Hand-over after the visit to the pet-products brand.

**What they want:** a small wheeled robot with a camera and a treat dispenser. Owners at work steer it by phone, watch and talk to a cat or small dog, and hand out treats. The brand sells it under its own label and has it made under contract: 20,000 a year.

**Size and mass:** at most 225 x 225 mm on the floor and 170 mm high, shut. At most 1.4 kg empty.

**Driving:** at least 0.35 m/s on hard floors, and over carpet edges of 5 mm. It must turn on the spot.

**Power:** 3.7 V supply, 3 W average, six hours of steady driving. It charges overnight (10 hours) from a 5 V USB-C lead and can film meanwhile.

**Seeing and playing:** 1080p over 2.4 GHz Wi-Fi, at least 100 degrees from side to side, also in the dark. Two-way voice. A bright dot on the floor 0.5 to 1 m ahead, from a source under 1 mW.

**Treats:** dry pieces 6 to 18 mm across, up to 100 g in all, at least eight portions, released one at a time. Whatever the treats lie in must come out for washing without tools.

**Abuse:** a paw puts 30 N anywhere on top. Pets block the wheels, so each driven wheel and its mounting must stand 0.28 N m. Hair is everywhere and must stay out of the works. Nothing small enough to swallow may come loose.

**Looks:** white body, dark face, no screws in sight from above.

**Money:** 35 euros ex works, packed. The buyer says a euro matters more than an extra function.

**Maker:** a plastics moulder with an assembly hall. Its moulds take two side slides at most, it has no paint shop, and everything is put together by hand at benches.

# The design

**What the pet and the floor ask**

I plan on 1.2 kg empty and 1.3 kg with treats, or 12.8 N. The hard cases are a 5 mm carpet edge, a paw above one wheel, and a blocked wheel at 0.28 N m. A paw's 30 N plus that wheel's share of the weight comes to 35 N, and to more if the paw lands ahead of the wheel or outside it, so I use 40 N.

**Two wheels and a ball, and no neck**

Four 100 mm wheels would take 200 of the 225 mm length and scrub when turning. Two coaxial wheels with a free ball under the tail turn on the spot. The ball goes behind because treats leave under the chin.

A pan-and-tilt head would aim the camera without moving the body, but it adds two drives and leads across moving joints. At 35 euros the whole robot turns instead, and tilt is given up.

The wheels are 100 mm across. To climb 5 mm from rest, such a wheel needs a friction of 21.8/45 = 0.48; a 60 mm wheel needs 0.66. The 15 mm wide tyres are ribbed TPE, keyed to the rims.

The battery lies low behind the axle. I estimate the centre of mass 20 mm behind the axle and 65 mm high. The ball, 81 mm back, then carries 20/81 of the weight, 3.2 N. In braking, the tail lifts at 9.81 x 20/65 = 3 m/s², so the controller ramps at 2.

On wheels and ball alone, 30 N more than about 8 mm ahead of the axle would drop the robot onto its chin. Two hollow skids under the front corners catch it after 6 degrees. They end 6 mm above the floor, so that a 5 mm carpet edge passes under them, and reach 59 mm ahead of the axle. Even at the tip of the nose, 30 N x 24 mm then stays below 12.8 N x 72 mm.

**Driving without loading the gearbox**

Each wheel has a bought 20 mm gear motor: 80 rpm, 0.12 N m rated. That gives 0.42 m/s. Climbing the edge takes up to 4.8 N x 21.8 mm = 0.105 N m a wheel. Ramping at 2 m/s² takes 1.3 x 2 x 0.05/2 = 0.065 N m. A current limit of 0.6 A holds the peak to 0.14 N m, although the motor alone could stall at 0.28.

Hanging the wheel on the motor's 4 mm shaft would be cheapest. But 40 N at 30.5 mm from the gearbox bends that shaft to about 190 MPa, even before its flat is cut. So a steel hub runs in two ball bearings 9 mm apart. With the tyre's middle 17 mm outside the outer one, they carry 40 x 26/9 = 116 N and 40 x 17/9 = 76 N.

The outer load pushes up into a ribbed clamp. The two screws beside that bearing take about 68 N each, or 1.4 MPa of shear over 5.2 mm of full thread in ABS.

The hub is sintered: a D bore and a hexagon come out of the die, where turning would need two more operations on 40,000 pieces. One clamp shape, turned half round, serves both sides.

**One portion at a time**

A hopper with a metering pocket big enough for an 18 mm piece would take many 6 mm ones at once. In a carousel the owner fills each pocket, so the portion is whatever was put in. Twelve pockets fit a 108 mm rotor. One always stands over the drop hole, which leaves eleven to fill.

The rotor rests on a driven hexagon and lifts out by hand. The tray's floor under it is flat and shut but for the drop hole; the drive comes up through a raised collar, and stepper and index sensor sit on the dry side. That floor is fixed and could only be wiped, so the treats slide on a loose plate, 1.5 mm thick, with its own drop hole. A lug on the tray keeps the plate from turning. Once the rotor is out, a finger through the hole lifts the plate by its rim. Dragging 100 g at a friction of 0.5 and a 40 mm radius takes 0.02 N m; the stepper gives 0.032.

The treat then slides down a 36 degree chute, which passes 0.8 mm above the motors. A launcher would cost another drive, so treats simply drop out.

**A lid that shuts softly and hides its magnets**

The lid turns 100 degrees on a gooseneck arm of glass-filled PBT and a 2 mm steel pin, and stands open past centre. Shut, it lies on two soft pads, held by two pairs of 8 x 4 mm magnets. Glue alone could let a pad go, so each is a TPE moulding whose stem goes through the deck and locks under it with a barb. The lid's magnets are closed in by welded caps. The shell's sit under 0.9 mm of deck and are reached only from inside. The lid's ribs end 4 mm above the carousel, less than the smallest treat.

**The face**

With no paint shop, the dark face is its own piece: black polycarbonate from a polished cavity. A recess flares round the lens, so that the face does not crop the 160 degree lens below the 100 degrees asked; I estimate 118 from side to side. An infrared lamp serves at night. The laser sits 126 mm up and dips 10 degrees, so its dot lands 126/tan 10° = 0.71 m ahead.

**Moulding**

At 20,000 a year the housings and carriers are injection moulded, mostly in ABS with 2.8 mm skins. The shells part on a level seam 56 mm above the floor. The upper one needs just two slides, for face and tail. The caster's cap is nylon, because the ball rubs on it.

**Power, boards and leads**

The bought pack is 3.7 V, 6 Ah. On the cable, a separate path feeds the loads, so the 1 A charger sees only the pack. Camera module, stepper, speaker and sensors are bought too. The main board lies on the battery's cover; small boards serve tail, lamp and index sensor. Nine flat leads end on the main board, and none crosses a moving joint.

**Putting it together, and back in**

Face, hinge, lid and dispenser go into the upper shell; ball, speaker, drives, battery and main board go into the lower. Leads from above have loops, so they plug in with the shell held 80 mm up. Four screws from below close it. For a new battery, those four come out, then the four of the cover, which lifts off with the board on it. There are 52 thread-forming screws in three sizes.

**Check against the brief**

- Size: met, 200 x 200.5 x 150 mm over wheel discs, nose and tail, against 225 x 225 x 170.
- Mass: not shown yet. 1.2 kg is my plan against 1.4; the pieces' masses have to be added up from the model.
- Speed: met at the motor's rated speed and 3.7 V, 0.42 m/s against 0.35; a nearly empty pack is to be tried. Turning on the spot: met.
- 5 mm edge: to be tested. 0.105 of 0.12 N m is a thin margin.
- Six hours: met on paper, 22.2 Wh/3 W = 7.4 h with a new pack at 3.7 V.
- Charging: met on paper, 6 h at 1 A plus the taper, of 10 h allowed; filming on the cable is provided for.
- 1080p, Wi-Fi and voice: met by the bought units. View and night picture: to be tested.
- Dot: met, 0.71 m ahead where 0.5 to 1 is asked, under 1 mW.
- Treats: eleven portions where eight are asked, met. Pieces of 18 mm fit, since the pockets take 20 mm and the chute 26. 100 g: missed, since eleven pockets hold about 87 cm³, or 43 g of dry treats. Pockets twice as deep, in a rotor 12 mm wider, must cure that with about 230 cm³, or 115 g. They lift the lid by 16 mm to 166 and stretch the body to 212 x 212.5 mm, so mass, edge climbing and braking have to be worked out again. Sticky pieces on the chute are to be tested, and so are several large ones dropping at once.
- Washing: met. Carousel and plate lift out without tools; the chute stays in, but treats only pass through it.
- 30 N on top: missed toward the tail, elsewhere to be tested. The clamp's threads see only 1.4 MPa, but clamp, caster, skids, shell and lid still need a trial. The skids catch the nose. Over a tail corner the robot still tips: 43 mm aside and 93 mm back, 30 N x 39 mm beats 12.8 N x 44 mm about the line from tyre to ball. So it does more than 26 mm straight behind the ball's middle, where 30 N beats 12.8 N x 61 mm. Skids under the tail must catch it too, but their places have to be worked out: 6 mm up and less than 13 mm straight behind the ball's middle, one would never touch the floor, because the tail turns about the ball.
- 0.28 N m at a wheel: met in the hub, where the D bore sees about 50 MPa and even soft sintered steel yields above 100; the tyre's keys and the motor's seat are to be tested. The gearbox is rated at only 0.12 N m, so its maker must confirm 0.28 for a blocked wheel, or a stronger one goes in.
- Hair: to be tested. Well walls and shielded bearings stand in its way, but there is no running seal.
- Small parts: magnets are shut in, and the soft pads under the lid are locked by barbs wider than their holes. How hard a pad must be pulled to come out is to be tested.
- Looks: met, every outside screw enters from below or behind.
- Slides: met, two at most. Paint: none.
- 35 euros: not costed. It decided the fixed camera, the dropped treats, the shared clamp and the sintered hub. Parts, labour and packing must be priced before release.

The model below still lacks two changes, the deeper and wider rotor and the tail's skids. Both alter mouldings, so I won't release it until they are drawn.

design.py (build123d, millimetres) builds the pieces and their assembly, and ends with product, the parts list, where each made piece names the folder of its shop programs. Its other words: bodies: what moves as one, the first standing still; joins: how the copies of a body hold; joints: a tree, each at 0 in the pose drawn; holds_by: the pair that keeps a setting, or hand, or load; stops: copies that meet at the end of a range; followers: pushed along until they touch; rolls: how it runs on the floor; cables: drawn only; order: each copy with the way it comes from, and how far; show: about six seconds of the product at work; along: threaded on before the wire is fixed; yearly: how many are made in a year; spec: the ratings, loads, sizes and flows of such a product; drives: what moves each axis; tools: tool points with their payload. Part 1 of 3:

FILE: design.py
"""Pet companion camera robot: two driven wheels and a ball, a camera face, and a treat carousel under the lid."""

import functools
import math

from build123d import *


# Skin. The wheel axle runs along x over y = 0; the face looks toward -y.
SEAM, TOP, NOSE, TAIL = 56, 150, 78, 122.5
PEAK, CREST_FULL = 31, (1.85, 2.5)  # y of the dome's top; how full its crest is ahead of it and behind (2: an ellipse)
FENDER_FRONT, FENDER_REAR, FENDER_HIGH, FENDER_FULL = 67.5, 62.5, 59, 2.1
DOME_HALF = (61, 80, 86)  # this and the next three: in front, on top, behind
DOME_FULL = (1.95, 2.25, 2.4)
BLEND = (19, 12, 5)  # legs of the blend from dome to fender
FLARE = (0.06, 0, -0.15)  # slope of the fender along the axle
SIDE, SIDE_CROWN, SIDE_LEAN, SIDE_EDGE, SIDE_END = 96, 0.1, 0.06, 4.5, 43
SKIN_DRAFT = 0.03
DISH, BELLY = 37.3, 20  # depth of the lower shell's curve, and the height of its flat
DISH_FULL, CHIN_FULL, TAIL_FULL = 1.9, (2, 1.8), (2.65, 3.8)  # across; then in the middle and at the fender
WALL, RIB = 2.8, 1.4
REVEAL = 0.3
TONGUE, TONGUE_HIGH, REBATE = (1.3, 2.6), 2.2, (1.1, 3.5)  # in from the skin
NOSE_GAP, TAIL_GAP = 26, 8  # the tongue stops this far from the middle

# Screws for plastics (ISO 7049 sizes): pilot, clearance hole, boss
PILOT, CLEAR, BOSS = 2.3, 3.3, 5.8
FINE_PILOT, FINE_CLEAR, FINE_BOSS = 1.75, 2.5, 4.4
EAR = 2
CRUSH, CRUSH_D = 0.1, 1  # crush ribs: how far each stands into its mate, and its width
SHELL_POSTS = [(s * x, y, z) for x, y, z in ((56, -38, 87), (43, 93, 97)) for s in (1, -1)]  # z: where pillar and boss meet
PILLAR, PILLAR_BORE = 10.4, 6.8

# Wheels
AXLE, WHEEL_IN, ARCH, WELL = 50, 72.5, 52, 70.5
FLANGE_R, FLANGE_T, TYRE_W, TYRE_BED, TREAD, TREAD_RIBS = 48.4, 2.5, 15, 44, 0.6, 120
TYRE_STRETCH, KEY_W, KEY_HIGH = 0.4, 4, 2  # stretch on the radius, and the two keys that drive the tyre
RIM_W = TYRE_W + 2 * FLANGE_T
DISH_R, WEB, SPOKES = 41.5, (8, 10.4), 6
DISC_EDGE, DISC_CROWN = 3.2, 7.5
DISC_WALL, DISC_SEAT, DISC_PITCH_R = 2.5, 16, 35  # its screws are reached from under the belly
BEARING_BORE, BEARING_D, BEARING_W, BEARING_X = 12, 21, 5, 63  # 6801
INBOARD_BORE, INBOARD_D, INBOARD_X = 10, 19, 54  # 6800, of the same width
MOTOR_D, MOTOR_FLATS, MOTOR_X, GEARBOX, MOTOR_CAN = 20, 15.4, 52, 20, 25
SHAFT_D, SHAFT_FLAT, SHAFT_L, SHAFT_PLAY, HUB_SLOT = 4, 3.5, 11.5, 0.05, 8.2
HUB_FLATS, HUB_END, HUB_TIGHT, HUB_HOLE = 12.7, 5, 0.01, 2.4  # the hub's hexagon ends this far into the wheel
SLEEVE_R, SLEEVE_OUT = 9.1, 1.2  # the rim's socket for it
CLAMP_X, CLAMP_Y, CLAMP_Z = (42, 62), 18.5, 40.5
CLAMP_SCREWS = [(x, t * CLAMP_Y) for x in CLAMP_X for t in (1, -1)]
TUNNEL_HALF, TUNNEL_Z = 22, 19.5

# Caster
BALL_D, BALL_Y = 35, 81
CASTER_LIP, CASTER_FOOT, CASTER_TAPER = 10, 20.4, 8
CAP_X, CAP_Z, CAP_T, CAP_SKIRT = 25, 36.4, 3.2, 23
CAP_BEARS = (18, 27)  # its ribs touch the ball between these angles from the top
SKID_X, SKID_Y, SKID_Z, SKID_D = 60, -56, 6, 11  # under the front corners; they clear a carpet edge of 5

# Lid, bin and hinge
DECK, DECK_BEND, DECK_R, LID_GAP = 112, 57, 102, 0.4  # the lid's joint is level behind DECK_BEND and curves up ahead of it
BIN_Y, BIN_R, BIN_FOOT = 46, 55, 105.3
NOTCH_HALF, NOTCH_Y, NOTCH_Z = 10.6, 107.8, 107
PAD_X, PAD_Y, PAD_D, PAD_T, PAD_SUNK, PAD_STEM = 56, 17, 8, 2.2, 0.6, 3.2
DIMPLE_X, DIMPLE_Y, DIMPLE_DEEP = 60.4, 50, 0.3
MAGNET_X, LID_MAGNET_X, MAGNET_Y, MAGNET_D, MAGNET_T, MAGNET_SKIN = 58.8, 57.9, 59.5, 8, 4, 0.9
MAGNET_CAP_D, MAGNET_CAP_T, MAGNET_CAP_Z = 9.8, 0.8, DECK + LID_GAP + 0.1
LID_MAGNET_Z, MAGNET_SEAT = MAGNET_CAP_Z + MAGNET_CAP_T, MAGNET_D + 0.2
LID_RINGS, LID_RIB_GAP = (19, 36.5, 53.5), 4  # radii; they end this far over the carousel, less than the smallest treat
PIVOT_Y, PIVOT_Z, PIN_D, PIN_L, PIN_TIGHT = -22, 126, 2, 22, 0.02
ARM_W, ARM_T, ARM_R, LID_OPEN = 14, 3.9, 17.2, 100
ARM_DIP, ARM_STOP = 66.2, 1.4  # the leg's angle below level, and its stop face's offset from the pin
SLOT_HALF, SLOT_Y = 7.6, -11.5
ARM_SCREW_X, ARM_SCREW_Y, ARM_SEAT, ARM_PLATE_W = 16, 0.5, 133.4, 10
HINGE_X, HINGE_Y, HINGE_SEAT, HINGE_T = 23, -17, 122.5, 3.5
BOX_HALF, BOX_WALL, BOX_TOP = ARM_W / 2 + 0.2, 1.6, 131.5  # round the arm
BOX_FOOT, BOX_LIP, BOX_BACK = -17.2, BIN_Y - BIN_R - 4.2, BIN_Y - BIN_R - 2.3  # y where its floor begins and ends, and where its walls end
SHUT_OFF = 3  # lean of an edge where a mould's halves meet

# Treat carousel and chute
POCKETS, CAROUSEL_R, CAROUSEL_HUB, CAROUSEL_TOP = 12, 54, 26.3, 110
FLOOR, FLOOR_T, CAROUSEL_LIFT, TRAY_LIP = 92.5, 2, 2, 1.4
PLATE_T, PLATE_LUG = 1.5, (2, 25.8)  # the loose plate under the carousel; half width and reach of the lug that holds it
TURRET_R, TURRET_HIGH, COLLAR_HIGH = 23.5, 8.5, 10  # under the carousel's hub; heights over the floor
SPINDLE_D, DOG_FLATS, DOG_PLAY = 9, 7.5, 0.2
INDEX_R, INDEX_DISC, TAB_W, TAB_DEEP = 14, (3.5, 5.1), 3.2, 4.5
TRAY_EARS = [(s * x, y) for x, y in ((52, 12.2), (55, 74.5)) for s in (1, -1)]
STEPPER_CAN, STEPPER_H, STEPPER_OFFSET, STEPPER_EARS, STEPPER_EAR_T = 28, 19, 8, 35, 0.8  # 28BYJ-48
STEPPER_SHAFT, STEPPER_FLATS, STEPPER_SHAFT_L, STEPPER_FLATS_L = 5, 3, 10, 6
CHUTE_SLOPE, CHUTE_FLOOR, CHUTE_TOP, CHUTE_BACK, CHUTE_WALL = 35, 65.5, FLOOR - FLOOR_T, 19.4, 1.8  # the floor's z is taken at y = 0
CHUTE_HALF, CHUTE_HIGH, DROP_FLARE = 13.5, 30.6, 28  # at its back; they leave a way of 26 for treats of 18
CHUTE_EAR_X, CHUTE_EAR_Y, CHUTE_EAR_T = 29, -5, 2.4
OUTLET = [(0, -47.3), (9, -47.9), (17.5, -51.8), (21.3, -58.5), (18.5, -64), (10, -68.8), (0, -70.6)]  # half of it, seen from below
FORK_Y, INDEX_Z, INDEX_SCREW_X = BIN_Y - INDEX_R, 87.4, 14
CLIPS, CLIP_BORE, CLIP_WALL = {"camera": (-27, 14), "lamp": (-42, 26)}, 7.4, 1.2  # under the tray

# Face
OVAL_HALF, OVAL_LOW, OVAL_HIGH, OVAL_GAP, FACE_FLANGE = 30.5, 58, 134.7, 0.15, 3
LASER_Z, MIC_Z, LENS_Z, SENSOR_Z, LAMP_Z = 125.6, 117.6, 105.5, 92.6, 80.4
LENS_Y, LAMP_Y, HOOD_Y, MIC_Y, LASER_DIP = -47, -60.5, -40.5, -40.3, 10
BROW_OUT, BROW_W = 1, 1.2  # the rim round the hood's front
LENS_D, LAMP_D, LASER_D, LASER_L, MIC_BOOT = 14, 12, 6, 10.5, 5.6
FUNNEL = (0.95, 0.8)  # how fast the recess widens, across and downward
LAMP_FLARE, FUNNEL_BLEND = 16, 1.5
FACE_EAR_X, FACE_EAR_Y, FACE_EAR_Z, FACE_EAR_T = 37, -42, 86, 2.4
CAMERA_X, CAMERA_Z, BRACKET_Y, BRACKET_T, CAMERA_T = 18, 110, -33, 1.7, 1.2
LAMP_BOARD_Y, LAMP_SCREW_X, LAMP_SCREW_Z = -44.5, 12, 90
MIC_PLUG, MIC_SOCKET = (12.5, 114), (5.8, 4, 4.2)  # x and z behind the camera board, open upward

# Rear panel
PORT_Z, PORT_FLOOR, PORT_BACK, RECESS_R = 67.6, 118.6, 117.1, 6.7
USB_X, BUTTON_X, BUTTON_D, RESET_X = 17.5, 2.7, 10, -30.5
LIGHTS_X, LIGHT_D = [-9.5 - 7.2 * k for k in range(3)], 3.5
USB_W, USB_H, USB_L, USB_DEEP, USB_MOUTH = 8.94, 3.26, 6.8, 6.2, (8.34, 2.56, 1.1)  # USB Type-C receptacle, GCT USB4125
USB_LAND_HALF, USB_LAND_Y = 5.7, PORT_FLOOR - 1.2  # the board under it reaches into the wall
SWITCH_W, SWITCH_BODY, SWITCH_TIP, SWITCH_TRAVEL = 4.5, (-1.35, 1.21), 2.04, 0.2  # Alps SKRT: body and plunger's tip from its pegs
PCB = 1.6
REAR_Z, REAR_HOLES, GUIDE_Y = PORT_Z - USB_H / 2, [(22, 94.2), (-22, 94.2)], 112.6
BUTTON_Y, BUTTON_PIN, BUTTON_PLAY = PORT_BACK - 1.2, 0.5, 0.4  # the button's back, its pin, and its free way to the switch
SWITCH_Y, RESET_Y = BUTTON_Y - BUTTON_PIN - BUTTON_PLAY, GUIDE_Y - 0.4  # tips of the two switches, each over the board's edge

# Battery, speaker and main board
PACK_L, PACK_W, PACK_T, PACK_Y, PACK_Z, FOAM = 69, 37, 18.6, 41, 28.3, 2.7
FOAM_SIZE, FOAM_SHEET, FOAM_CORNER = (60, 18), 4, 2
COVER_Z = PACK_Z + PACK_T + FOAM
COVER_POSTS, COVER_POST_Z = [(s * 43.5, y) for y in (44, 64) for s in (1, -1)], 42
MAIN_Y, MAIN_Z, MAIN_SIZE = 55, 57, (80, 60)
MAIN_HOLES = [(s * 36, MAIN_Y + t * 26) for s in (1, -1) for t in (1, -1)]
SPEAKER_D, SPEAKER_RIM, SPEAKER_Z, SPEAKER_POST_X, SPEAKER_POST_Z = 36, 2.4, TUNNEL_Z + WALL + 1, 25, 31
GASKET, GASKET_SHEET, GASKET_BORE = 1.35, 2, 30
PARTITION, PARTITION_DRAFT, ANTENNA_Z = (68.7, 69.8), 0.6, 88
PLUG_HIGH, PH, XH, GH = 8, 2, 2.5, 1.25  # the pitches of JST PH, XH and GH plugs
PLUGS = {  # on the main board: x, y
    "battery": (35, 44), "left motor": (19, 30), "right motor": (-19, 30), "speaker": (0, 30), "stepper": (13, 80),
    "rear": (-14, 80), "index": (35, 67), "camera": (-35, 44), "lamp": (-35, 66)}
REAR_PLUG, LAMP_PLUG, LASER_PLUG, INDEX_PLUG = (-4, 95), (8.6, 2), (-9, 2), (23, -1)  # each on its own board

SIDES = (1, -1)
LOW = (Align.CENTER, Align.CENTER, Align.MIN)
HIGH = (Align.CENTER, Align.CENTER, Align.MAX)


def tan(degrees):
    return math.tan(math.radians(degrees))


def polar(r, degrees):
    return r * math.cos(math.radians(degrees)), r * math.sin(math.radians(degrees))


def rectangle(u, v):
    return [(u[0], v[0]), (u[1], v[0]), (u[1], v[1]), (u[0], v[1])]


def across(y):
    """The plane square to y at y, with x to the right and z up."""
    return Plane.XZ.offset(-y)


def peg(tip, root, d, draft=0.8):
    """A round boss or core pin, d across at its tip, that widens toward its root."""
    way = Vector(root) - Vector(tip)
    plane = Plane(tip, z_dir=way)
    return Solid.make_cone(d / 2, d / 2 + way.length * tan(draft), way.length, plane) if draft else Solid.make_cylinder(d / 2, way.length, plane)


def post(x, y, tip, root, d, draft=0.8):
    return peg((x, y, tip), (x, y, root), d, draft)


def pilot(mouth, floor, d):
    """A cored hole for a thread-forming screw: d across at its mouth, drafted, and no deeper than its pin bears."""
    mouth, way = Vector(mouth), Vector(floor) - Vector(mouth)
    depth = min(way.length, 6.5 * d)
    return peg(mouth + way.normalized() * depth, mouth - way.normalized() * 0.2, d - 2 * depth * tan(0.8))


def block(u, v, tip, root, draft=0.6, radius=0, plane=Plane.XY):
    """A rib or pocket that spans u and v at its tip and widens toward its root."""
    wires = []
    for level in (tip, root):
        grow = abs(level - tip) * tan(draft)
        with BuildSketch(plane.offset(level)) as outline:
            with Locations((sum(u) / 2, sum(v) / 2)):
                size = abs(u[1] - u[0]) + 2 * grow, abs(v[1] - v[0]) + 2 * grow
                RectangleRounded(*size, radius + grow) if radius else Rectangle(*size)
        wires.append(outline.sketch.wire())
    return Solid.make_loft(wires, ruled=True)


def lofted(*outlines):
    """A straight loft between polygons."""
    return Solid.make_loft([Wire.make_polygon(points) for points in outlines], ruled=True)


def hexagon(flats, tip, root, draft=0):
    """A hexagon about the z axis, that wide across its flats at its tip, that widens toward its root."""
    corner = lambda z: (flats + 2 * abs(z - tip) * tan(draft)) / math.sqrt(3)
    return lofted(*([(*polar(corner(z), 60 * k), z) for k in range(6)] for z in (tip, root)))


def prism(outline, half):
    """An outline (y, z), drawn out along x to both sides."""
    return lofted(*([(x, y, z) for y, z in outline] for x in (-half, half)))


def turned(*profile, at=(0, 0, 0)):
    """A ring about the upright through at, from its section (r, z)."""
    return Solid.revolve(Face(Wire.make_polygon([(r, 0, z) for r, z in profile])), 360, Axis.Z).moved(Location(at))


def rib(edge, thick):
    """A radial rib along +x from its outline (r, z), that thick at its lowest point and drafted upward."""
    low = min(z for _, z in edge)
    return lofted(*([(r, s * (thick / 2 + (z - low) * tan(0.6)), z) for r, z in edge] for s in SIDES))


def crush_rib(x, y, tip, root):
    """A small round rib along a fit, pointed at the end that meets its mate first."""
    lead_in = tip + math.copysign(1.2, root - tip)
    return post(x, y, tip, lead_in, CRUSH_D / 2, math.degrees(math.atan(CRUSH_D / 4.8))) + post(x, y, lead_in, root, CRUSH_D, 0)


def meets(body, point, way):
    """The last point of a body along a line."""
    return max((p for p, _ in body.find_intersection_points(Axis(point, way))), key=Vector(way).dot)


def ceiling(body, x, y):
    return meets(body, (x, y, 0), (0, 0, 1)).Z


def bottom(body, x, y):
    return meets(body, (x, y, 0), (0, 0, -1)).Z


# ---------------------------------------------------------------- the skin


def solve(outside, low, high):
    for _ in range(40):
        mid = (low + high) / 2
        low, high = (low, mid) if outside(mid) else (mid, high)
    return mid


def reach(turn, front, rear, high, peak, full):
    """The radius of a side outline, at an angle about the seam's middle: 0 ahead, pi behind."""

    def outside(r):
        y, z = -r * math.cos(turn) - peak, r * math.sin(turn)
        y *= 1 + SKIN_DRAFT * z / max(abs(y), 40)
        n = full[y > 0]
        return abs(y / (rear - peak if y > 0 else front + peak)) ** n + abs(z / high) ** n > 1

    return solve(outside, 20, 200)


def round_axle(turn, sizes):
    front, top, rear = sizes
    u = -math.cos(turn)
    return top + (rear - front) / 2 * u + ((front + rear) / 2 - top) * u * u


def section(turn, inset, sunk=0):
    """Spline poles (x, radius) of the upper skin's section at that angle: dome, blend, fender, edge, side."""
    crest = reach(turn, NOSE - inset, TAIL - inset, TOP - SEAM - inset + sunk, PEAK, CREST_FULL)
    barrel = reach(turn, FENDER_FRONT - inset, FENDER_REAR - inset, FENDER_HIGH - inset + sunk, 0, (FENDER_FULL, FENDER_FULL))
    half, n, blend, flare = (round_axle(turn, sizes) for sizes in (DOME_HALF, DOME_FULL, BLEND, FLARE))
    half -= inset * round_axle(turn, (0.8, 1, 1.1))
    dome = lambda x: crest * max(1 - (x / half) ** n, 0) ** (1 / n)
    fender = lambda x: barrel + flare * (x - 90)
    side = lambda r: SIDE - inset - SIDE_CROWN * (r - AXLE) - SIDE_LEAN * r * math.sin(turn)
    crease = solve(lambda x: dome(x) < fender(x), 0, half)
    leave = solve(lambda x: math.hypot(x - crease, dome(x) - fender(crease)) < blend, 0, crease)
    slope = (dome(leave + 0.01) - dome(leave - 0.01)) / 0.02
    knee = (fender(0) - dome(leave) + slope * leave) / (slope - flare)
    corner, edge = side(fender(side(barrel))), SIDE_EDGE - 0.7 * inset
    land, rim = crease + blend, fender(corner)
    poles = [(x, dome(x)) for x in (leave * math.sin(0.15 * k) / math.sin(1.2) for k in range(9))]
    poles += [((leave + 2 * knee) / 3, (dome(leave) + 2 * fender(knee)) / 3)]
    poles += [(x, fender(x)) for x in ((land + 2 * knee) / 3, land, (land + corner - edge) / 2, corner - edge)]
    poles += [(corner - edge / 5, rim - edge / 12)]
    poles += [(side(r), r) for r in (rim - edge, (rim - edge + SIDE_END) / 2, SIDE_END)]
    return [(-x, r) for x, r in poles[:0:-1]] + poles


def spline(poles, closed=False):
    if closed:
        return Edge.make_bspline(poles, list(range(len(poles) + 1)), 3, periodic=True)
    return Edge.make_bspline(poles, [0] * 3 + list(range(len(poles) - 2)) + [len(poles) - 3] * 3, 3)


@functools.cache
def dome_body(inset=0):
    """All above the seam, lofted round the axle; with inset, the same that far inside the skin."""
    sunk = 0.4 * inset
    turns = [math.pi * k / 24 for k in range(25)]
    skin = Shell.make_loft([Wire(spline([(x, -r * math.cos(a), SEAM - sunk + r * math.sin(a)) for x, r in section(a, inset, sunk)])) for a in turns]).face()
    left, *seams, right = skin.edges().sort_by(Axis.X)
    chords = [Edge.make_line(e @ 0, e @ 1) for e in (left, right)]
    return Solid(Shell([skin, Face(Wire([left, chords[0]])), Face(Wire([right, chords[1]])), Face(Wire(seams + chords))]))


def plan(inset):
    """Spline poles of the seam's outline."""
    front = [(x, -r) for x, r in section(0, inset)]
    return [(front[0][0], 0), *front, (front[-1][0], 0), *section(math.pi, inset)[::-1]]


@functools.cache
def dish_body(inset=0):
    """All below the seam: its outline, drawn in level by level."""
    deep, levels = DISH - inset, []
    last = math.asin((SEAM - BELLY - inset) / deep)
    for k in range(13):
        depth = deep * math.sin(last * k / 12)
        keep = lambda n: (1 - (depth / deep) ** n) ** (1 / n) * (1 - SKIN_DRAFT * depth * (1 - depth / deep) / 60)
        chin = lambda x: CHIN_FULL[1] + (CHIN_FULL[0] - CHIN_FULL[1]) * math.exp(-((x / 22) ** 2))
        tail = lambda x: TAIL_FULL[0] + (TAIL_FULL[1] - TAIL_FULL[0]) * (x / 85) ** 2
        z = SEAM - depth + (k == 0) * 0.1 * inset
        levels.append(Wire(spline([(x * keep(DISH_FULL), y * keep(tail(x) if y > 0 else chin(x)), z) for x, y in plan(inset)], True)))
    return Solid.make_loft(levels)


def seam_band(insets, low, high, gap):
    """A strip along the seam for the tongue or its rebate, broken at nose and tail."""
    outer, inner = (Wire(spline([(x, y, low) for x, y in plan(inset)], True)) for inset in insets)
    strip = Solid.extrude(Face(outer, [inner]), (0, 0, high - low))
    return strip.cut(block((-NOSE_GAP - gap, NOSE_GAP + gap), (-90, 0), 0, 70, 0), block((-TAIL_GAP - gap, TAIL_GAP + gap), (0, 130), 0, 70, 0))


def under_deck(lift=0):
    """All below the lid's joint, or below a face that far above it."""
    arc = [(DECK_BEND - y, DECK + DECK_R - z) for z, y in (polar(DECK_R - lift, a) for a in (0, 30, 60))]
    with BuildSketch(Plane.YZ.offset(-150)) as side:
        with BuildLine():
            ThreePointArc(*arc)
            Polyline(arc[2], (-150, arc[2][1]), (-150, 0), (180, 0), (180, arc[0][1]), arc[0])
        make_face()
    return Solid.extrude(side.sketch.face(), (300, 0, 0))


def on_deck(x, y, lift=0):
    """A place on the curved part of the deck, with z square to it."""
    tilt = math.degrees(math.asin((DECK_BEND - y) / DECK_R))
    return Location((x, y, DECK + DECK_R - polar(DECK_R, tilt)[0]), (-tilt, 0, 0)) * Location((0, 0, lift))


def arch(side, radius, inner, lean=0):
    """A wheel's room outside x = inner: round over the axle, and open downward."""
    y, z = polar(radius, 2)
    with BuildSketch(Plane.YZ.offset(side * 50)) as outline:
        with BuildLine():
            ThreePointArc((y, AXLE + z), (0, AXLE + radius), (-y, AXLE + z))
            Polyline((-y, AXLE + z), (-y - 2, AXLE + z - 2 / tan(2)), (y + 2, AXLE + z - 2 / tan(2)), (y, AXLE + z))
        make_face()
    prism = Solid.extrude(outline.sketch.face(), (side * 100, 0, 0))
    return prism.split(Plane((side * inner, 0, SEAM), z_dir=(side, 0, -lean)))


def partition(side, faces, tip, root):
    """The wall that shuts a wheel's room off from the inside. Behind the wheel it turns out to meet the skin."""
    def outline(z):
        grow = abs(z - tip) * tan(PARTITION_DRAFT)
        inner, outer = faces[0] - grow, faces[1] + grow
        knee = lambda x: (x, ARCH + 5 + (WELL - x) * tan(22.5))
        corners = [(inner, -80), (outer, -80), knee(outer), Vector(knee(outer)) + (20, 20), Vector(knee(inner)) + (20, 20), knee(inner)]
        return [(side * Vector(p).X, Vector(p).Y, z) for p in corners]

    return lofted(outline(tip), outline(root))


def oval(grow, draft):
    """The face's outline, drawn through the front wall; it widens forward by draft."""
    slope, wires = tan(draft), []
    for y in (-110, -12):
        with BuildSketch(across(y)) as outline:
            with Locations((0, (OVAL_LOW + OVAL_HIGH) / 2 + 28 * slope)):
                Ellipse((OVAL_HIGH - OVAL_LOW) / 2 + grow - slope * (y + 49), OVAL_HALF + grow - slope * (y + 54), rotation=90)
        wires.append(outline.sketch.wire())
    return Solid.make_loft(wires, ruled=True)


# ---------------------------------------------------------------- upper shell


def face_window():
    return oval(0, 0.8).split(Plane((0, -15.5, OVAL_HIGH), z_dir=(0, -1, 0.62)))


def hinge_slot():
    """In two shares that meet on a leaning plane, each with its own draft: the one ahead widens downward, the one behind upward."""
    lean = Plane((0, BIN_Y - BIN_R + 0.7, BIN_FOOT), z_dir=(0, -1, -tan(6.5)))
    ahead = block((0.25 - SLOT_HALF, SLOT_HALF - 0.25), (SLOT_Y - 1.5, -5), ARM_SEAT + 0.4, BIN_FOOT - 2)
    behind = block((-SLOT_HALF - 0.15, SLOT_HALF + 0.15), (SLOT_Y + 0.3, -5), BIN_FOOT, 141)
    return ahead.split(lean), behind.split(lean, Keep.BOTTOM)


def rear_ports():
    """The recess, and the holes for socket, button, lights and reset pin."""
    span = (BUTTON_X - RECESS_R, USB_X + RECESS_R + 1)
    recess = block(span, (PORT_Z - RECESS_R, PORT_Z + RECESS_R), -PORT_FLOOR, -TAIL - 2, 4, RECESS_R - 0.1, Plane.XZ)
    usb = block((USB_X - USB_W / 2 - 0.25, USB_X + USB_W / 2 + 0.25), (PORT_Z - USB_H / 2 - 0.25, PORT_Z + USB_H / 2 + 0.25), 3 - PORT_BACK, -TAIL, 0, 1.6, Plane.XZ)
    holes = [(BUTTON_X, BUTTON_D + 0.5), (RESET_X, 1.5), *((x, LIGHT_D) for x in LIGHTS_X)]
    return [recess, usb, *(peg((x, GUIDE_Y, PORT_Z), (x, TAIL + 2, PORT_Z), d, 0) for x, d in holes)]


def finger_notch(grow=0):
    half, wires = NOTCH_HALF + grow, []
    for y, sag in ((NOTCH_Y - grow, 0), (NOTCH_Y + 10, 1)):
        with BuildSketch(across(y)) as outline:
            with Locations((0, NOTCH_Z - grow - sag)):
                Trapezoid(2 * half - 1.5, 12, 97, align=(Align.CENTER, Align.MIN))
            fillet(outline.vertices().group_by(Axis.Y)[0], 3 + grow)
        wires.append(outline.sketch.wire())
    return Solid.make_loft(wires, ruled=True).split(Plane((0, NOTCH_Y - grow + 0.7, NOTCH_Z), z_dir=(0, 1, 0.1)))


@functools.cache
def upper_walls():
    """The upper shell before its side openings."""
    inside = dome_body(WALL) & under_deck(-WALL)
    bosses = SHELL_POSTS + [(s * x, y, z) for x, y, z in ((FACE_EAR_X, FACE_EAR_Y, FACE_EAR_Z + FACE_EAR_T), (HINGE_X, HINGE_Y, HINGE_SEAT)) for s in SIDES]
    magnet = DECK - MAGNET_SKIN
    with BuildPart() as room:
        add(inside)
        standing = [post(0, BIN_Y, BIN_FOOT, TOP, 2 * BIN_R + 4), finger_notch(1.8)]  # bin wall
        standing += [post(x, y, z, TOP, BOSS) for x, y, z in bosses] + [post(x, y, BIN_FOOT, TOP, FINE_BOSS) for x, y in TRAY_EARS]
        standing += [post(s * MAGNET_X, MAGNET_Y, magnet - MAGNET_T - 0.2, DECK, MAGNET_D + 2.6) for s in SIDES]
        standing += [partition(s, PARTITION, SEAM - 2, 125) for s in SIDES]
        standing += [block((BUTTON_X - 9, USB_X + 9), (PORT_BACK + 0.1, TAIL), PORT_Z - 8.4, 100, 0.6)]  # backs the recess
        add(standing, mode=Mode.SUBTRACT)
        add(block((USB_X - USB_LAND_HALF - 0.4, USB_X + USB_LAND_HALF + 0.4), (GUIDE_Y, USB_LAND_Y + 0.2), REAR_Z + 0.5, SEAM - 1))  # takes the board under the socket
    with BuildPart() as shell:
        add(dome_body() & under_deck())
        split(bisect_by=Plane.XY.offset(SEAM + REVEAL))
        add(seam_band(REBATE, SEAM - 1, SEAM + TONGUE_HIGH + 0.3, 0), mode=Mode.SUBTRACT)
        add(room.part, mode=Mode.SUBTRACT)
        add(peg((-WELL - 1, 0, AXLE), (WELL + 1, 0, AXLE), 2 * HUB_SLOT, 0), mode=Mode.SUBTRACT)
        add([post(0, BIN_Y, BIN_FOOT - 1, TOP, 2 * BIN_R), *hinge_slot(), finger_notch()], mode=Mode.SUBTRACT)
        add([pilot((x, y, z), (x, y, ceiling(inside, x, y) - 0.3), PILOT) for x, y, z in bosses], mode=Mode.SUBTRACT)
        add([pilot((x, y, BIN_FOOT), (x, y, max(ceiling(inside, x, y) - 0.3, BIN_FOOT + 5.1)), FINE_PILOT) for x, y in TRAY_EARS], mode=Mode.SUBTRACT)
        for s in SIDES:
            seat = Plane(on_deck(s * PAD_X, PAD_Y, -PAD_SUNK))
            add(post(s * PAD_X, PAD_Y - 0.2, DECK, DECK + 14, PAD_D + 0.3, 1).split(seat), mode=Mode.SUBTRACT)
            add(post(s * PAD_X, seat.origin.Y, DECK, DECK + 14, PAD_STEM - 0.1, 0), mode=Mode.SUBTRACT)  # takes the pad's stem
            add(post(s * MAGNET_X, MAGNET_Y, magnet, BIN_FOOT - 1, MAGNET_SEAT, 0.6), mode=Mode.SUBTRACT)
            add(post(s * DIMPLE_X, DIMPLE_Y, DECK - DIMPLE_DEEP, DECK + 1, PAD_D, 10), mode=Mode.SUBTRACT)
    return shell.part


def fender_arches():
    return [arch(s, ARCH, WELL + 3) for s in SIDES]


@functools.cache
def make_upper_shell():
    with BuildPart() as shell:
        add(upper_walls())
        add(fender_arches(), mode=Mode.SUBTRACT)
        add(face_window(), mode=Mode.SUBTRACT)
        add(rear_ports(), mode=Mode.SUBTRACT)
    return shell.part


# ---------------------------------------------------------------- lower shell


def tunnel(inset=0):
    """The flat-bottomed trough for the motors, between the wheels."""
    with BuildSketch(Plane.YZ.offset(-WELL - 3)) as outline:
        with Locations((0, TUNNEL_Z + inset)):
            Trapezoid(2 * TUNNEL_HALF - 1.4 * inset, 22, 110, align=(Align.CENTER, Align.MIN))
        fillet(outline.vertices().group_by(Axis.Y)[0], 4 - inset)
    return Solid.extrude(outline.sketch.face(), (2 * WELL + 6, 0, 0))


def caster_boss():
    with BuildPart() as boss:
        add(post(0, BALL_Y, CASTER_LIP, 36, 2 * CASTER_FOOT, CASTER_TAPER))
        fillet(boss.edges().group_by(Axis.Z)[0], 4)
    return boss.part


def skid(s):
    """Catches the nose when a paw tips the robot forward."""
    with BuildPart() as foot:
        add(post(s * SKID_X, SKID_Y, SKID_Z, SEAM - 6, SKID_D, 1))
        fillet(foot.edges().group_by(Axis.Z)[0], 2)
    return foot.part


def caster_socket():
    """Holds the ball in from below; its wall runs with the boss's."""
    r = BALL_D / 2 + 0.2
    with BuildPart() as socket:
        with BuildSketch(Plane.XZ):
            with BuildLine():
                knee = Vector(0, BALL_D / 2) + polar(r, -CASTER_TAPER)
                lip = Vector(0, BALL_D / 2) + polar(r, -21)
                RadiusArc(knee, lip, r)
                Polyline(lip, (lip.X - 0.3, CASTER_LIP - 1), (0, CASTER_LIP - 1), (0, 38), (knee.X + (38 - knee.Y) * tan(CASTER_TAPER), 38), knee)
            make_face()
        revolve(axis=Axis.Z)
    return socket.part.moved(Location((0, BALL_Y, 0)))


def outlet():
    """The opening in the chin, under the chute's end."""
    wires = []
    for z, grow in ((SEAM - 1, 0), (BELLY, 0.6)):
        half = [(x + grow * x / OUTLET[3][0], y + grow * (y - OUTLET[3][1]) / 11, z) for x, y in OUTLET]
        wires.append(Wire(Edge.make_spline(half + [(-x, y, z) for x, y, z in half[-2:0:-1]], periodic=True)))
    return Solid.make_loft(wires, ruled=True)


def gate_relief():
    """Room in the rim for the stub of the upper shell's gate."""
    return block((-3, 3), (TAIL - 6, TAIL - 1.6), SEAM - 0.6, SEAM + 0.2, 48)


def hub_slot(side):
    with BuildSketch(Plane.YZ.offset(side * BEARING_X)) as outline:
        with BuildLine():
            y, z = polar(HUB_SLOT, -3)
            ThreePointArc((-y, AXLE + z), (0, AXLE - HUB_SLOT), (y, AXLE + z))
            Polyline((y, AXLE + z), (y + 10 * tan(3), AXLE + z + 10), (-y - 10 * tan(3), AXLE + z + 10), (-y, AXLE + z))
        make_face()
    return Solid.extrude(outline.sketch.face(), (side * (WELL + 1.8 - BEARING_X), 0, 0))


def cradle(s):
    """Ribs that carry a gear motor, and a saddle for each wheel bearing. The rear rib holds the motor by its flats."""
    rear = MOTOR_X - GEARBOX - 0.15
    span = (s * (rear - 1), s * (WELL - 1))
    with BuildPart() as ribs:
        for t in SIDES:
            add(block(span, (t * (MOTOR_D / 2 + 0.15), t * (MOTOR_D / 2 + 0.15 + RIB)), AXLE, 10))
            add(block(span, (t * 3.6, t * 4.8), AXLE - 6.3, 10))
        for x, y in CLAMP_SCREWS:
            add([post(s * x, y, CLAMP_Z, 10, BOSS), block((s * x - 0.6, s * x + 0.6), (math.copysign(11, y), y), CLAMP_Z - 1, 10)])
        add(block((s * (rear - 1.6), s * rear), (-12.5, 12.5), AXLE, 10))
        add([block((s * x - 0.8, s * x + 0.8), (-11, 11), top, 10) for x, top in ((INBOARD_X + BEARING_W / 2, AXLE), (BEARING_X + 1.2, AXLE - 4))])
        add(block((s * (rear - 5), s * (rear + 0.5)), (-MOTOR_FLATS / 2 - 0.1, MOTOR_FLATS / 2 + 0.1), AXLE - MOTOR_D / 2 - 0.3, AXLE + 1), mode=Mode.SUBTRACT)
        for start, end, d in ((rear + 0.07, MOTOR_X + 0.05, MOTOR_D), (MOTOR_X, BEARING_X, INBOARD_D), (BEARING_X - 0.1, WELL, BEARING_D)):
            add(peg((s * start, 0, AXLE), (s * end, 0, AXLE), d, 0), mode=Mode.SUBTRACT)
    return ribs.part


def battery_bay():
    with BuildPart() as bay:
        for s in SIDES:
            add(block((s * 23.3, s * 24.7), (PACK_Y - PACK_W / 2 - 2.5, PACK_Y + PACK_W / 2 + 2.5), PACK_Z + 7.5, 10))
            add(block((s * (PACK_L / 2 + 0.5), s * (PACK_L / 2 + 0.5 + RIB)), (PACK_Y - 8, PACK_Y + 8), COVER_POST_Z, 10))
            x, y = COVER_POSTS[0][:2]
            add(block((s * (PACK_L / 2 + 1), s * x), (y - RIB / 2, y + RIB / 2), COVER_POST_Z - 1, 10))  # ties the end wall to a post
        with BuildSketch(Plane.YZ):
            with Locations((PACK_Y, PACK_Z + PACK_T / 2)):
                SlotOverall(PACK_W + 0.4, PACK_T)
        extrude(amount=30, both=True, mode=Mode.SUBTRACT)
    return bay.part


def pillar(x, y, z, root):
    return post(x, y, z, root, PILLAR)


def pillar_bore(x, y, z, grow=0):
    return post(x, y, z - EAR + grow, 10, PILLAR_BORE + 2 * grow)


@functools.cache
def make_lower_shell():
    inside = dish_body(WALL) + tunnel(WALL)
    posts = [(s * CAP_X, BALL_Y, CAP_Z) for s in SIDES] + [(x, y, COVER_POST_Z) for x, y in COVER_POSTS] + [(s * SPEAKER_POST_X, 0, SPEAKER_POST_Z) for s in SIDES]
    seat = SPEAKER_D / 2 - SPEAKER_RIM
    with BuildPart() as room:
        add([inside, caster_socket()])
        add([post(s * SKID_X, SKID_Y, SKID_Z + WALL, SEAM - 6, SKID_D - 2 * WALL) for s in SIDES])  # cores the skids
        standing = [arch(s, ARCH + WALL, WELL - 1.2) for s in SIDES] + [partition(s, (WELL - 2.2, WELL - 0.3), SEAM + 1, 10) for s in SIDES]
        standing += [cradle(s) for s in SIDES] + [battery_bay()] + [post(x, y, z, 15, BOSS) for x, y, z in posts] + [pillar(*p, 10) for p in SHELL_POSTS]
        standing += [turned((seat - 0.15, 15), (seat, SPEAKER_Z), (seat + 2.6, SPEAKER_Z), (seat + 2.65, SPEAKER_Z + 3), (seat + 3.8, SPEAKER_Z + 3), (seat + 4, 15))]
        add(standing, mode=Mode.SUBTRACT)
    with BuildPart() as shell:
        add([dish_body(), tunnel(), caster_boss(), *map(skid, SIDES)])
        add(room.part, mode=Mode.SUBTRACT)
        add(seam_band(TONGUE, SEAM, SEAM + TONGUE_HIGH, 0.5).cut(*(block((s * WELL, s * 110), (-ARCH - 1, ARCH + 1), 0, 70, 0) for s in SIDES)))
        for x, y, z in SHELL_POSTS:
            add(pillar(x, y, z, SEAM))
            add(turned((BOSS / 2 + 0.2, 0), (BOSS / 2 + 0.6, 1.5), (4.7, 1.5), (4.8, 0), at=(x, y, z)))  # leads the boss in
            add([pillar_bore(x, y, z), post(x, y, z + 1, z - EAR - 1, CLEAR, 0)], mode=Mode.SUBTRACT)
        add([arch(s, ARCH, WELL, tan(0.6)) for s in SIDES], mode=Mode.SUBTRACT)
        add([hub_slot(s) for s in SIDES], mode=Mode.SUBTRACT)
        posts += [(s * x, y, CLAMP_Z) for s in SIDES for x, y in CLAMP_SCREWS]
        add([pilot((x, y, z), (x, y, bottom(inside, x, y) + 0.5), PILOT) for x, y, z in posts], mode=Mode.SUBTRACT)
        with BuildSketch(Plane.XY.offset(TUNNEL_Z - 1)):  # speaker grille
            for k in range(-3, 4):
                with Locations((4 * k, 0)):
                    SlotOverall(2 * math.sqrt((seat - 1.2) ** 2 - (4 * k) ** 2), 2, rotation=90)
        extrude(amount=WALL + 1.5, mode=Mode.SUBTRACT)
        add([outlet(), gate_relief()], mode=Mode.SUBTRACT)
    return shell.part


# ---------------------------------------------------------------- lid and hinge


ARM_PLATE_Y = (ARM_SCREW_Y - ARM_PLATE_W / 2, ARM_SCREW_Y + ARM_PLATE_W / 2)


@functools.cache
def make_lid():
    inside, low = dome_body(WALL), CAROUSEL_TOP + LID_RIB_GAP
    spread = (TOP - low) * tan(0.75)
    with BuildPart() as ribs:  # they keep treats in their pockets, and the carousel on its dog
        add([turned((r - 0.45, low), (r + 0.45, low), (r + 0.45 + spread, TOP), (r - 0.45 - spread, TOP), at=(0, BIN_Y, 0)) for r in LID_RINGS])
        add(block((-60, 60), (-20, BIN_Y - LID_RINGS[2] / 2 - 2), TOP + 1, 100, 1) - post(0, BIN_Y, 90, TOP + 2, 2 * LID_RINGS[1] + 8, 0), mode=Mode.SUBTRACT)
        for angle in range(30, 390, 60):
            span = LID_RINGS[0], LID_RINGS[1 if angle == 270 else 2]
            add(rib(rectangle(span, (low + 0.5, TOP)), 1).moved(Location((0, BIN_Y, 0), (0, 0, angle))))
        add(dome_body(WALL / 2), mode=Mode.INTERSECT)
    with BuildPart() as room:
        add(inside)
        for s in SIDES:
            add(post(s * ARM_SCREW_X, ARM_SCREW_Y, ARM_SEAT, TOP, BOSS), mode=Mode.SUBTRACT)
            add([block((s * x - RIB / 2, s * x + RIB / 2), ARM_PLATE_Y, ARM_SEAT, TOP) for x in (ARM_W / 3, ARM_SCREW_X)], mode=Mode.SUBTRACT)  # the arm's plate bears on these
            add(post(s * LID_MAGNET_X, MAGNET_Y, DECK, TOP, MAGNET_CAP_D + 2.2), mode=Mode.SUBTRACT)
            add(post(s * PAD_X, PAD_Y + 0.6, DECK, TOP, 3.2).split(Plane(on_deck(s * PAD_X, PAD_Y, PAD_T - PAD_SUNK))), mode=Mode.SUBTRACT)  # lies on the pad
    with BuildPart() as lid:
        add(dome_body() - under_deck(LID_GAP))
        add(room.part, mode=Mode.SUBTRACT)
        add(ribs.part)
        for s in SIDES:
            add(pilot((s * ARM_SCREW_X, ARM_SCREW_Y, ARM_SEAT), (s * ARM_SCREW_X, ARM_SCREW_Y, ceiling(inside, ARM_SCREW_X, ARM_SCREW_Y) + 0.2), PILOT), mode=Mode.SUBTRACT)
            add(post(s * LID_MAGNET_X, MAGNET_Y, LID_MAGNET_Z, DECK, MAGNET_CAP_D + 0.2, 0), mode=Mode.SUBTRACT)
            add(post(s * LID_MAGNET_X, MAGNET_Y, LID_MAGNET_Z + MAGNET_T, DECK, MAGNET_SEAT), mode=Mode.SUBTRACT)
            add(post(s * LID_MAGNET_X, MAGNET_Y, DECK + 18, DECK, MAGNET_D - 0.7) & dome_body(WALL + 0.15), mode=Mode.SUBTRACT)
    return lid.part


@functools.cache
def make_magnet_cap():
    """Welded into the lid, it shuts a magnet in."""
    with BuildPart() as cap:
        with BuildSketch():
            Circle(MAGNET_CAP_D / 2)
        extrude(amount=MAGNET_CAP_T)
    return cap.part


def arm_point(r, angle, aside=0):
    """(y, z) at r from the pivot, angle above level, and aside of that ray."""
    return Vector(PIVOT_Y, PIVOT_Z) + polar(r, angle) + polar(aside, angle + 90)


def gooseneck():
    """The hinge arm from the side: it lifts the lid clear of the shell, and its leg stops under the rim."""
    outer, back, knuckle = ARM_R + ARM_T, ARM_STOP - ARM_T, PIN_D / 2 + 1.7
    with BuildSketch(Plane.YZ) as neck:
        with BuildLine():
            heel, elbow = arm_point(math.sqrt(outer**2 - back**2), -ARM_DIP, back), arm_point(math.sqrt(ARM_R**2 - ARM_STOP**2), -ARM_DIP, ARM_STOP)
            rise, riser = arm_point(outer, -2), arm_point(ARM_R, -2)
            Polyline(elbow, arm_point(5, -ARM_DIP, ARM_STOP), arm_point(knuckle, 10), arm_point(0, -ARM_DIP, back), heel)
            RadiusArc(heel, rise, -outer)
            Polyline(rise, (rise.X + 0.3, ARM_SEAT), (riser.X + 0.3, ARM_SEAT), riser)
            RadiusArc(riser, elbow, ARM_R)
        make_face()
        fillet(neck.vertices().sort_by_distance(elbow)[0], 1.5)
        with Locations((PIVOT_Y, PIVOT_Z)):
            Circle(knuckle)
    return neck.sketch


@functools.cache
def make_hinge_arm():
    with BuildPart() as arm:
        extrude(gooseneck(), amount=ARM_W, both=True)
        add(block((0.25 - ARM_W / 2, ARM_W / 2 - 0.25), (-40, 20), 104, 140, 0.6), mode=Mode.INTERSECT)
        with BuildSketch(Plane.XY.offset(ARM_SEAT)):
            with Locations((0, ARM_SCREW_Y)):
                SlotCenterToCenter(2 * ARM_SCREW_X, ARM_PLATE_W)
        extrude(amount=-HINGE_T, taper=1)
        add([post(s * ARM_SCREW_X, ARM_SCREW_Y, ARM_SEAT - HINGE_T, ARM_SEAT, CLEAR) for s in SIDES], mode=Mode.SUBTRACT)
        add(peg((-ARM_W, PIVOT_Y, PIVOT_Z), (ARM_W, PIVOT_Y, PIVOT_Z), PIN_D + 0.2, 0), mode=Mode.SUBTRACT)
    return arm.part


def arm_box(grow=0):
    """The room in the hinge bracket that the arm sweeps, open toward the bin; with grow, that far into its walls."""
    front = PIVOT_Y - 1.8 - grow
    side = [(front, HINGE_SEAT - HINGE_T), (BOX_FOOT - grow, BIN_FOOT - grow), (0, BIN_FOOT - grow), (0, TOP), (-30, TOP), (-30, HINGE_SEAT), (front - 0.05, HINGE_SEAT)]
    return prism(side, PIN_L) & block((-BOX_HALF - grow, BOX_HALF + grow), (-40, -5), BIN_FOOT - grow, TOP)


@functools.cache
def make_hinge_bracket():
    """Carries the pin, and boxes the arm in behind the bin's slot, so that no treat falls into the body."""
    lug, front, under = ARM_W / 2 + 0.3, PIVOT_Y - 3.9, HINGE_SEAT - HINGE_T
    low, step = BIN_FOOT - BOX_WALL, BIN_FOOT + TRAY_LIP + 0.4
    outside = (-BOX_HALF - BOX_WALL, BOX_HALF + BOX_WALL), (-40, 0)
    with BuildPart() as bracket:
        with BuildSketch(Plane.XY.offset(under)):
            with Locations((0, front)):
                Rectangle(2 * lug + 2, 2.2, align=(Align.CENTER, Align.MIN))
            for s in SIDES:
                Polygon(*[(s * x, y) for x, y in ((lug - 0.1, front), (12, front), (HINGE_X + 1, HINGE_Y - 3.4), (HINGE_X, HINGE_Y + 3.5), (lug - 0.1, PIVOT_Y + 7))][::s], align=None)
                with Locations((s * HINGE_X, HINGE_Y)):
                    Circle(3.7)
        extrude(amount=HINGE_T, taper=0.8)
        for s in SIDES:
            with BuildSketch(Plane.YZ.offset(s * (lug + 1.6))) as cheek:
                with Locations((PIVOT_Y, HINGE_SEAT)):
                    Trapezoid(6.8, PIVOT_Z + 2.9 - HINGE_SEAT, 86, align=(Align.CENTER, Align.MIN))
                fillet(cheek.vertices().group_by(Axis.Y)[-1], 2.6)
            add(extrude(amount=3, both=True, mode=Mode.PRIVATE) & block((s * BOX_HALF, s * PIN_L / 2), (-40, 0), PIVOT_Z + 3, HINGE_SEAT, 0.6))
            add(post(s * HINGE_X, HINGE_Y, under, HINGE_SEAT, CLEAR), mode=Mode.SUBTRACT)
        belly = [(front, under), (BOX_FOOT - 1.1, low), (BOX_LIP - 0.05, low), (BOX_LIP, step), (BOX_BACK - (under - step) * tan(SHUT_OFF), step), (BOX_BACK, under)]
        add(prism(belly, PIN_L) & block(*outside, low, under))
        add(prism([(PIVOT_Y, under), (BOX_BACK, under), (BOX_BACK - 0.15, BOX_TOP), (PIVOT_Y + 0.5, PIVOT_Z + 2)], PIN_L) & block(*outside, BOX_TOP, under))
        add(arm_box(), mode=Mode.SUBTRACT)
        add(peg((-PIN_L, PIVOT_Y, PIVOT_Z), (PIN_L, PIVOT_Y, PIVOT_Z), PIN_D - PIN_TIGHT, 0), mode=Mode.SUBTRACT)
    return bracket.part


# ---------------------------------------------------------------- face


def funnel(back=0):
    """The recess round the lens; with back, a cone that far behind it."""
    wires = []
    for depth in (0.45 * back, 33):
        with BuildSketch(across(LENS_Y + 1.45 * back - depth)) as outline:
            with Locations((0, LENS_Z)):
                Ellipse(*(LENS_D / 2 + 0.9 + 0.02 * k + slope * (depth + 0.3 * back) for k, slope in zip((1, 0), FUNNEL)))
        wires.append(outline.sketch.wire())
    return Solid.make_loft(wires, ruled=True)


def lamp_funnel(back=0, beyond=0):
    return peg((0, LAMP_Y + 1.5 * back + beyond, LAMP_Z), (0, -82, LAMP_Z), LAMP_D + 1.6 + 1.1 * back - 2 * beyond * tan(LAMP_FLARE), LAMP_FLARE)


def teardrop():
    """Both funnels, blended where they meet. The lamp's runs on into its bore."""
    with BuildPart() as recess:
        add([funnel(), lamp_funnel(beyond=4.5)])
        fillet(recess.edges().sort_by_distance((0, LAMP_Y, LAMP_Z + LAMP_D / 2 + 1))[0], FUNNEL_BLEND)
    return recess.part


def hood(ends, inset=0):
    """The bell over the laser, which looks down at the floor ahead, between two values of y."""
    wires = []
    for y in ends:
        run = y - HOOD_Y
        low, high, wide = LASER_Z - 6 - inset, LASER_Z + 4.7 - inset + run * tan(LASER_DIP + 2) * (not inset), 0.012 * run * (not inset) - inset
        bell = [(0, high), (1.6 + wide / 2, high), (3.8 + wide, high - 1.5), (4.4 + wide, high - 3.4), (6.3 + wide, LASER_Z - inset), (6.5 + wide, low)]
        poles = [(x, y, z) for x, z in [(-x, z) for x, z in bell[:0:-1]] + bell]
        wires.append(Wire([spline(poles), Edge.make_line(poles[-1], poles[0])]))
    return Solid.make_loft(wires, ruled=True)

def laser_pocket():
    wires = []
    for y in (HOOD_Y + 1.4, -19):
        run = y - HOOD_Y - 1.4
        low, high = LASER_Z - 3.2 - 0.02 * run, LASER_Z + 3.3 + run * tan(LASER_DIP - 1)
        with BuildSketch(across(y)) as outline:
            with Locations((0, (low + high) / 2)):
                RectangleRounded(LASER_D + 0.4 + 0.02 * run, high - low, LASER_D / 2 + 0.1)
        wires.append(outline.sketch.wire())
    return Solid.make_loft(wires, ruled=True)


def face_ear(s):
    return block((s * 27, s * (FACE_EAR_X + 4)), (FACE_EAR_Z + 0.06, FACE_EAR_Z + FACE_EAR_T - 0.06), -FACE_EAR_Y - 4, 70, 0.6, plane=Plane.XZ)


FLANGE_TOP, FACE_BACK = LASER_Z - 4.5, -20.8
FACE_BOSSES = [(s * x, y, z, depth) for x, y, z, depth in ((CAMERA_X, BRACKET_Y, CAMERA_Z, 11.3), (LAMP_SCREW_X, LAMP_BOARD_Y, LAMP_SCREW_Z, 11.3)) for s in SIDES]


def face_openings():
    """For lens, lamp, light sensor, microphone and laser."""
    openings = [(LENS_Z, LENS_D + 0.5, LENS_Y + 2.5), (LAMP_Z, LAMP_D + 0.3, LAMP_Y + 9), (SENSOR_Z, 3.4, LENS_Y), (MIC_Z, 2.4, MIC_Y), (LASER_Z - 0.2, 2.6, HOOD_Y + 1.4)]
    return [peg((0, y, z), (0, -70, z), d, 3.2) for z, d, y in openings]


@functools.cache
def face_walls():
    """The face plate before its openings."""
    with BuildPart() as flange:  # lies behind the shell's wall
        add([oval(FACE_FLANGE, 0.8), *map(face_ear, SIDES)])
        add(dome_body(WALL + 0.15), mode=Mode.INTERSECT)
        add(block((-50, 50), (-90, 0), SEAM + 0.8, FLANGE_TOP + 0.5, 0), mode=Mode.INTERSECT)
    with BuildPart() as room:
        add([oval(-2, -0.8), block((-40, 40), (-90, -5), FLANGE_TOP, TOP, 0)])
        add(dome_body(WALL - 0.15), mode=Mode.INTERSECT)
        add(dome_body(WALL + 1.9))
        standing = [funnel(2), lamp_funnel(2), peg((0, MIC_Y + 2.7, MIC_Z), (0, -55, MIC_Z), MIC_BOOT + 2.4), *map(face_ear, SIDES)]
        add(standing + [peg((x, y, z), (x, -70, z), FINE_BOSS) for x, y, z, _ in FACE_BOSSES], mode=Mode.SUBTRACT)
    with BuildPart() as plate:
        add([dome_body(), hood((HOOD_Y - BROW_OUT, -19)) - hood((HOOD_Y - 2 * BROW_OUT, HOOD_Y), BROW_W)])
        add(oval(-OVAL_GAP, -0.8), mode=Mode.INTERSECT)
        add(flange.part)
        add(room.part, mode=Mode.SUBTRACT)
        add(block((-20, 20), (FACE_BACK, 0), FLANGE_TOP, TOP, 0), mode=Mode.SUBTRACT)  # blunts the top edge
        add([teardrop(), laser_pocket()], mode=Mode.SUBTRACT)
        add(peg((0, MIC_Y, MIC_Z), (0, MIC_Y + 4, MIC_Z), MIC_BOOT - 0.2, 0), mode=Mode.SUBTRACT)
        add([pilot((x, y, z), (x, y - depth, z), FINE_PILOT) for x, y, z, depth in FACE_BOSSES], mode=Mode.SUBTRACT)
    return plate.part


@functools.cache
def make_face_plate():
    with BuildPart() as plate:
        add(face_walls())
        add(face_openings(), mode=Mode.SUBTRACT)
        add([post(s * FACE_EAR_X, FACE_EAR_Y, FACE_EAR_Z - 1, FACE_EAR_Z + 4, CLEAR, 0) for s in SIDES], mode=Mode.SUBTRACT)
    return plate.part


LASER_PLACE = Location((0, HOOD_Y + 2.1, LASER_Z), (90 + LASER_DIP, 0, 0))
SADDLE = [(BRACKET_Y, 4.2, LASER_Z - 4.4, LASER_Z - 1.9), (BRACKET_Y + 5, 4.1, LASER_Z - 4.3, LASER_Z + 0.6)]  # y, half width, bottom, top


def laser_bed():
    return Solid.make_cylinder(LASER_D / 2 + 0.02, 20, Plane(LASER_PLACE).offset(-20))


@functools.cache
def make_optics_bracket():
    """Spaces the camera off the face, and carries the laser in a saddle."""
    with BuildPart() as bracket:
        with BuildSketch(across(BRACKET_Y)):
            outline = [(9.3, CAMERA_Z - 3.5), (CAMERA_X + 3.3, CAMERA_Z - 3.5), (CAMERA_X + 3.3, CAMERA_Z + 3), (8, LASER_Z - 3.8)]
            Polygon(*outline, *[(-x, z) for x, z in outline[::-1]], (-9.3, LENS_Z + 9.3), (9.3, LENS_Z + 9.3), align=None)
            with Locations((CAMERA_X, CAMERA_Z), (-CAMERA_X, CAMERA_Z)):
                Circle(FINE_CLEAR / 2, mode=Mode.SUBTRACT)
        extrude(amount=-BRACKET_T)
        add(lofted(*([(x, y, z) for x, z in rectangle((-half, half), (low, high))] for y, half, low, high in SADDLE)))
        add(laser_bed(), mode=Mode.SUBTRACT)
    return bracket.part


# ---------------------------------------------------------------- treat dispenser


DOG_TOP = CAROUSEL_TOP - FLOOR - 2


@functools.cache
def make_carousel():
    """Stands on the bin's axis, with z = 0 on the tray's floor. It rests on the drive dog, and lifts out to be washed."""
    low, top, lean, mouth = CAROUSEL_LIFT, CAROUSEL_TOP - FLOOR, 0.25, COLLAR_HIGH + 0.5
    with BuildPart() as rotor:
        add(turned((CAROUSEL_R, low), (CAROUSEL_R - lean, top - 1), (CAROUSEL_R - lean - 1, top), (CAROUSEL_R - 2 + lean, top), (CAROUSEL_R - 2, low)))
        add(turned((CAROUSEL_HUB + lean, low), (CAROUSEL_HUB, top), (0, top), (0, DOG_TOP), (CAROUSEL_HUB - 1.8, DOG_TOP), (CAROUSEL_HUB - 1.8 + lean, low)))
        add(post(0, 0, mouth, top - 1, DOG_FLATS + 3.8))
        with PolarLocations(0, POCKETS, 180 / POCKETS):
            add(block((CAROUSEL_HUB - 1, CAROUSEL_R - 1.4), (-0.6, 0.6), top - 0.2, low))  # vanes
        with PolarLocations(0, POCKETS // 2):
            add(rib(rectangle((5, CAROUSEL_HUB - 1), (mouth + 0.5, top - 1)), 1))  # hub ribs
        add([hexagon(DOG_FLATS + DOG_PLAY, DOG_TOP, mouth, 0.6), hexagon(DOG_FLATS + DOG_PLAY, mouth + 0.6, mouth - 0.1, 35)], mode=Mode.SUBTRACT)  # socket and lead-in
    return rotor.part


@functools.cache
def make_floor_plate():
    """Lies loose on the tray's floor, at z = 0, under the carousel. Its rim spans the tray's drop hole, so that a finger can lift it."""
    side, back = CHUTE_HALF - 0.5, -CAROUSEL_HUB - 1.3
    hole = lofted(*([(side, -BIN_R, z), (8.5, back, z), (-8.5, back, z), (-side, -BIN_R, z)] for z in (-1, PLATE_T + 1)))
    with BuildPart() as plate:
        with BuildSketch():
            Circle(BIN_R - 0.5)
            Circle(TURRET_R + 0.3, mode=Mode.SUBTRACT)
            Polygon(*rectangle((-PLATE_LUG[0] - 0.3, PLATE_LUG[0] + 0.3), (TURRET_R - 1, PLATE_LUG[1] + 0.4)), align=None, mode=Mode.SUBTRACT)
        extrude(amount=PLATE_T)
        add(hole & post(0, 0, -2, PLATE_T + 2, 2 * (CAROUSEL_R - 2), 0), mode=Mode.SUBTRACT)
    return plate.part


@functools.cache
def make_drive_dog():
    """On the stepper's flats, with z = 0 on the tray's floor: a hexagon for the carousel, and under the turret an index tab for each pocket."""
    seat, neck, (low, high) = STEPPER_SHAFT_L - STEPPER_FLATS_L - FLOOR_T, COLLAR_HIGH + 0.1, INDEX_DISC
    with BuildPart() as dog:
        add(turned((0, seat), (SPINDLE_D / 2, seat), (SPINDLE_D / 2 + 0.05, low), (INDEX_R + 1, low), (INDEX_R + 1.05, high), (SPINDLE_D / 2 + 0.1, high), (SPINDLE_D / 2, neck), (0, neck)))
        add(hexagon(DOG_FLATS, DOG_TOP, neck, 0.6))
        chamfer(dog.edges().group_by(Axis.Z)[-1], 0.4)
        band = turned((INDEX_R + 0.7, low), (INDEX_R + 0.6, low - TAB_DEEP), (INDEX_R - 0.6, low - TAB_DEEP), (INDEX_R - 0.7, low))
        with PolarLocations(0, POCKETS):
            add(band & block((INDEX_R - 2, INDEX_R + 2), (-TAB_W / 2, TAB_W / 2), low - TAB_DEEP, low, 2))
        with BuildSketch(Plane.XY.offset(seat)):
            Circle(STEPPER_SHAFT / 2 + 0.06)
            Rectangle(STEPPER_SHAFT + 1, STEPPER_FLATS + 0.12, mode=Mode.INTERSECT)
        extrude(amount=STEPPER_FLATS_L + 0.5, mode=Mode.SUBTRACT)
        add(block((-1.8, 1.8), (-1.1, 1.1), DOG_TOP - 1.8, seat + 1, 1), mode=Mode.SUBTRACT)
        add(block((-1.9, 1.9), (-1.5, 1.5), seat + 0.45, seat - 0.1, 35), mode=Mode.SUBTRACT)  # lead-in
        add([crush_rib(s * 1.1, t * (STEPPER_FLATS / 2 - CRUSH + CRUSH_D / 2), seat + 0.6, seat + STEPPER_FLATS_L + 1) for s in SIDES for t in SIDES])
    return dog.part


def drop_hole(grow=0):
    """The opening under one pocket; it flares toward the chute."""
    def outline(z):
        g = grow + (FLOOR - z) * tan(DROP_FLARE)
        front, back = BIN_Y - BIN_R - g, BIN_Y - CAROUSEL_HUB - 0.8 + grow + (FLOOR - z) * tan(3)
        return [(s * (x + g), y, z) for s, x, y in ((1, CHUTE_HALF, front), (1, 9, back), (-1, 9, back), (-1, CHUTE_HALF, front))]

    return lofted(outline(FLOOR), outline(CHUTE_TOP - 0.1)) & post(0, BIN_Y, FLOOR, CHUTE_TOP - 0.1, 2 * (BIN_R - 0.4 + grow), DROP_FLARE)


STEPPER_SCREWS = [(s * STEPPER_EARS / 2, BIN_Y + STEPPER_OFFSET) for s in SIDES]
INDEX_HOLES = [(s * INDEX_SCREW_X, FORK_Y) for s in SIDES]
TURRET_TOP = FLOOR + TURRET_HIGH
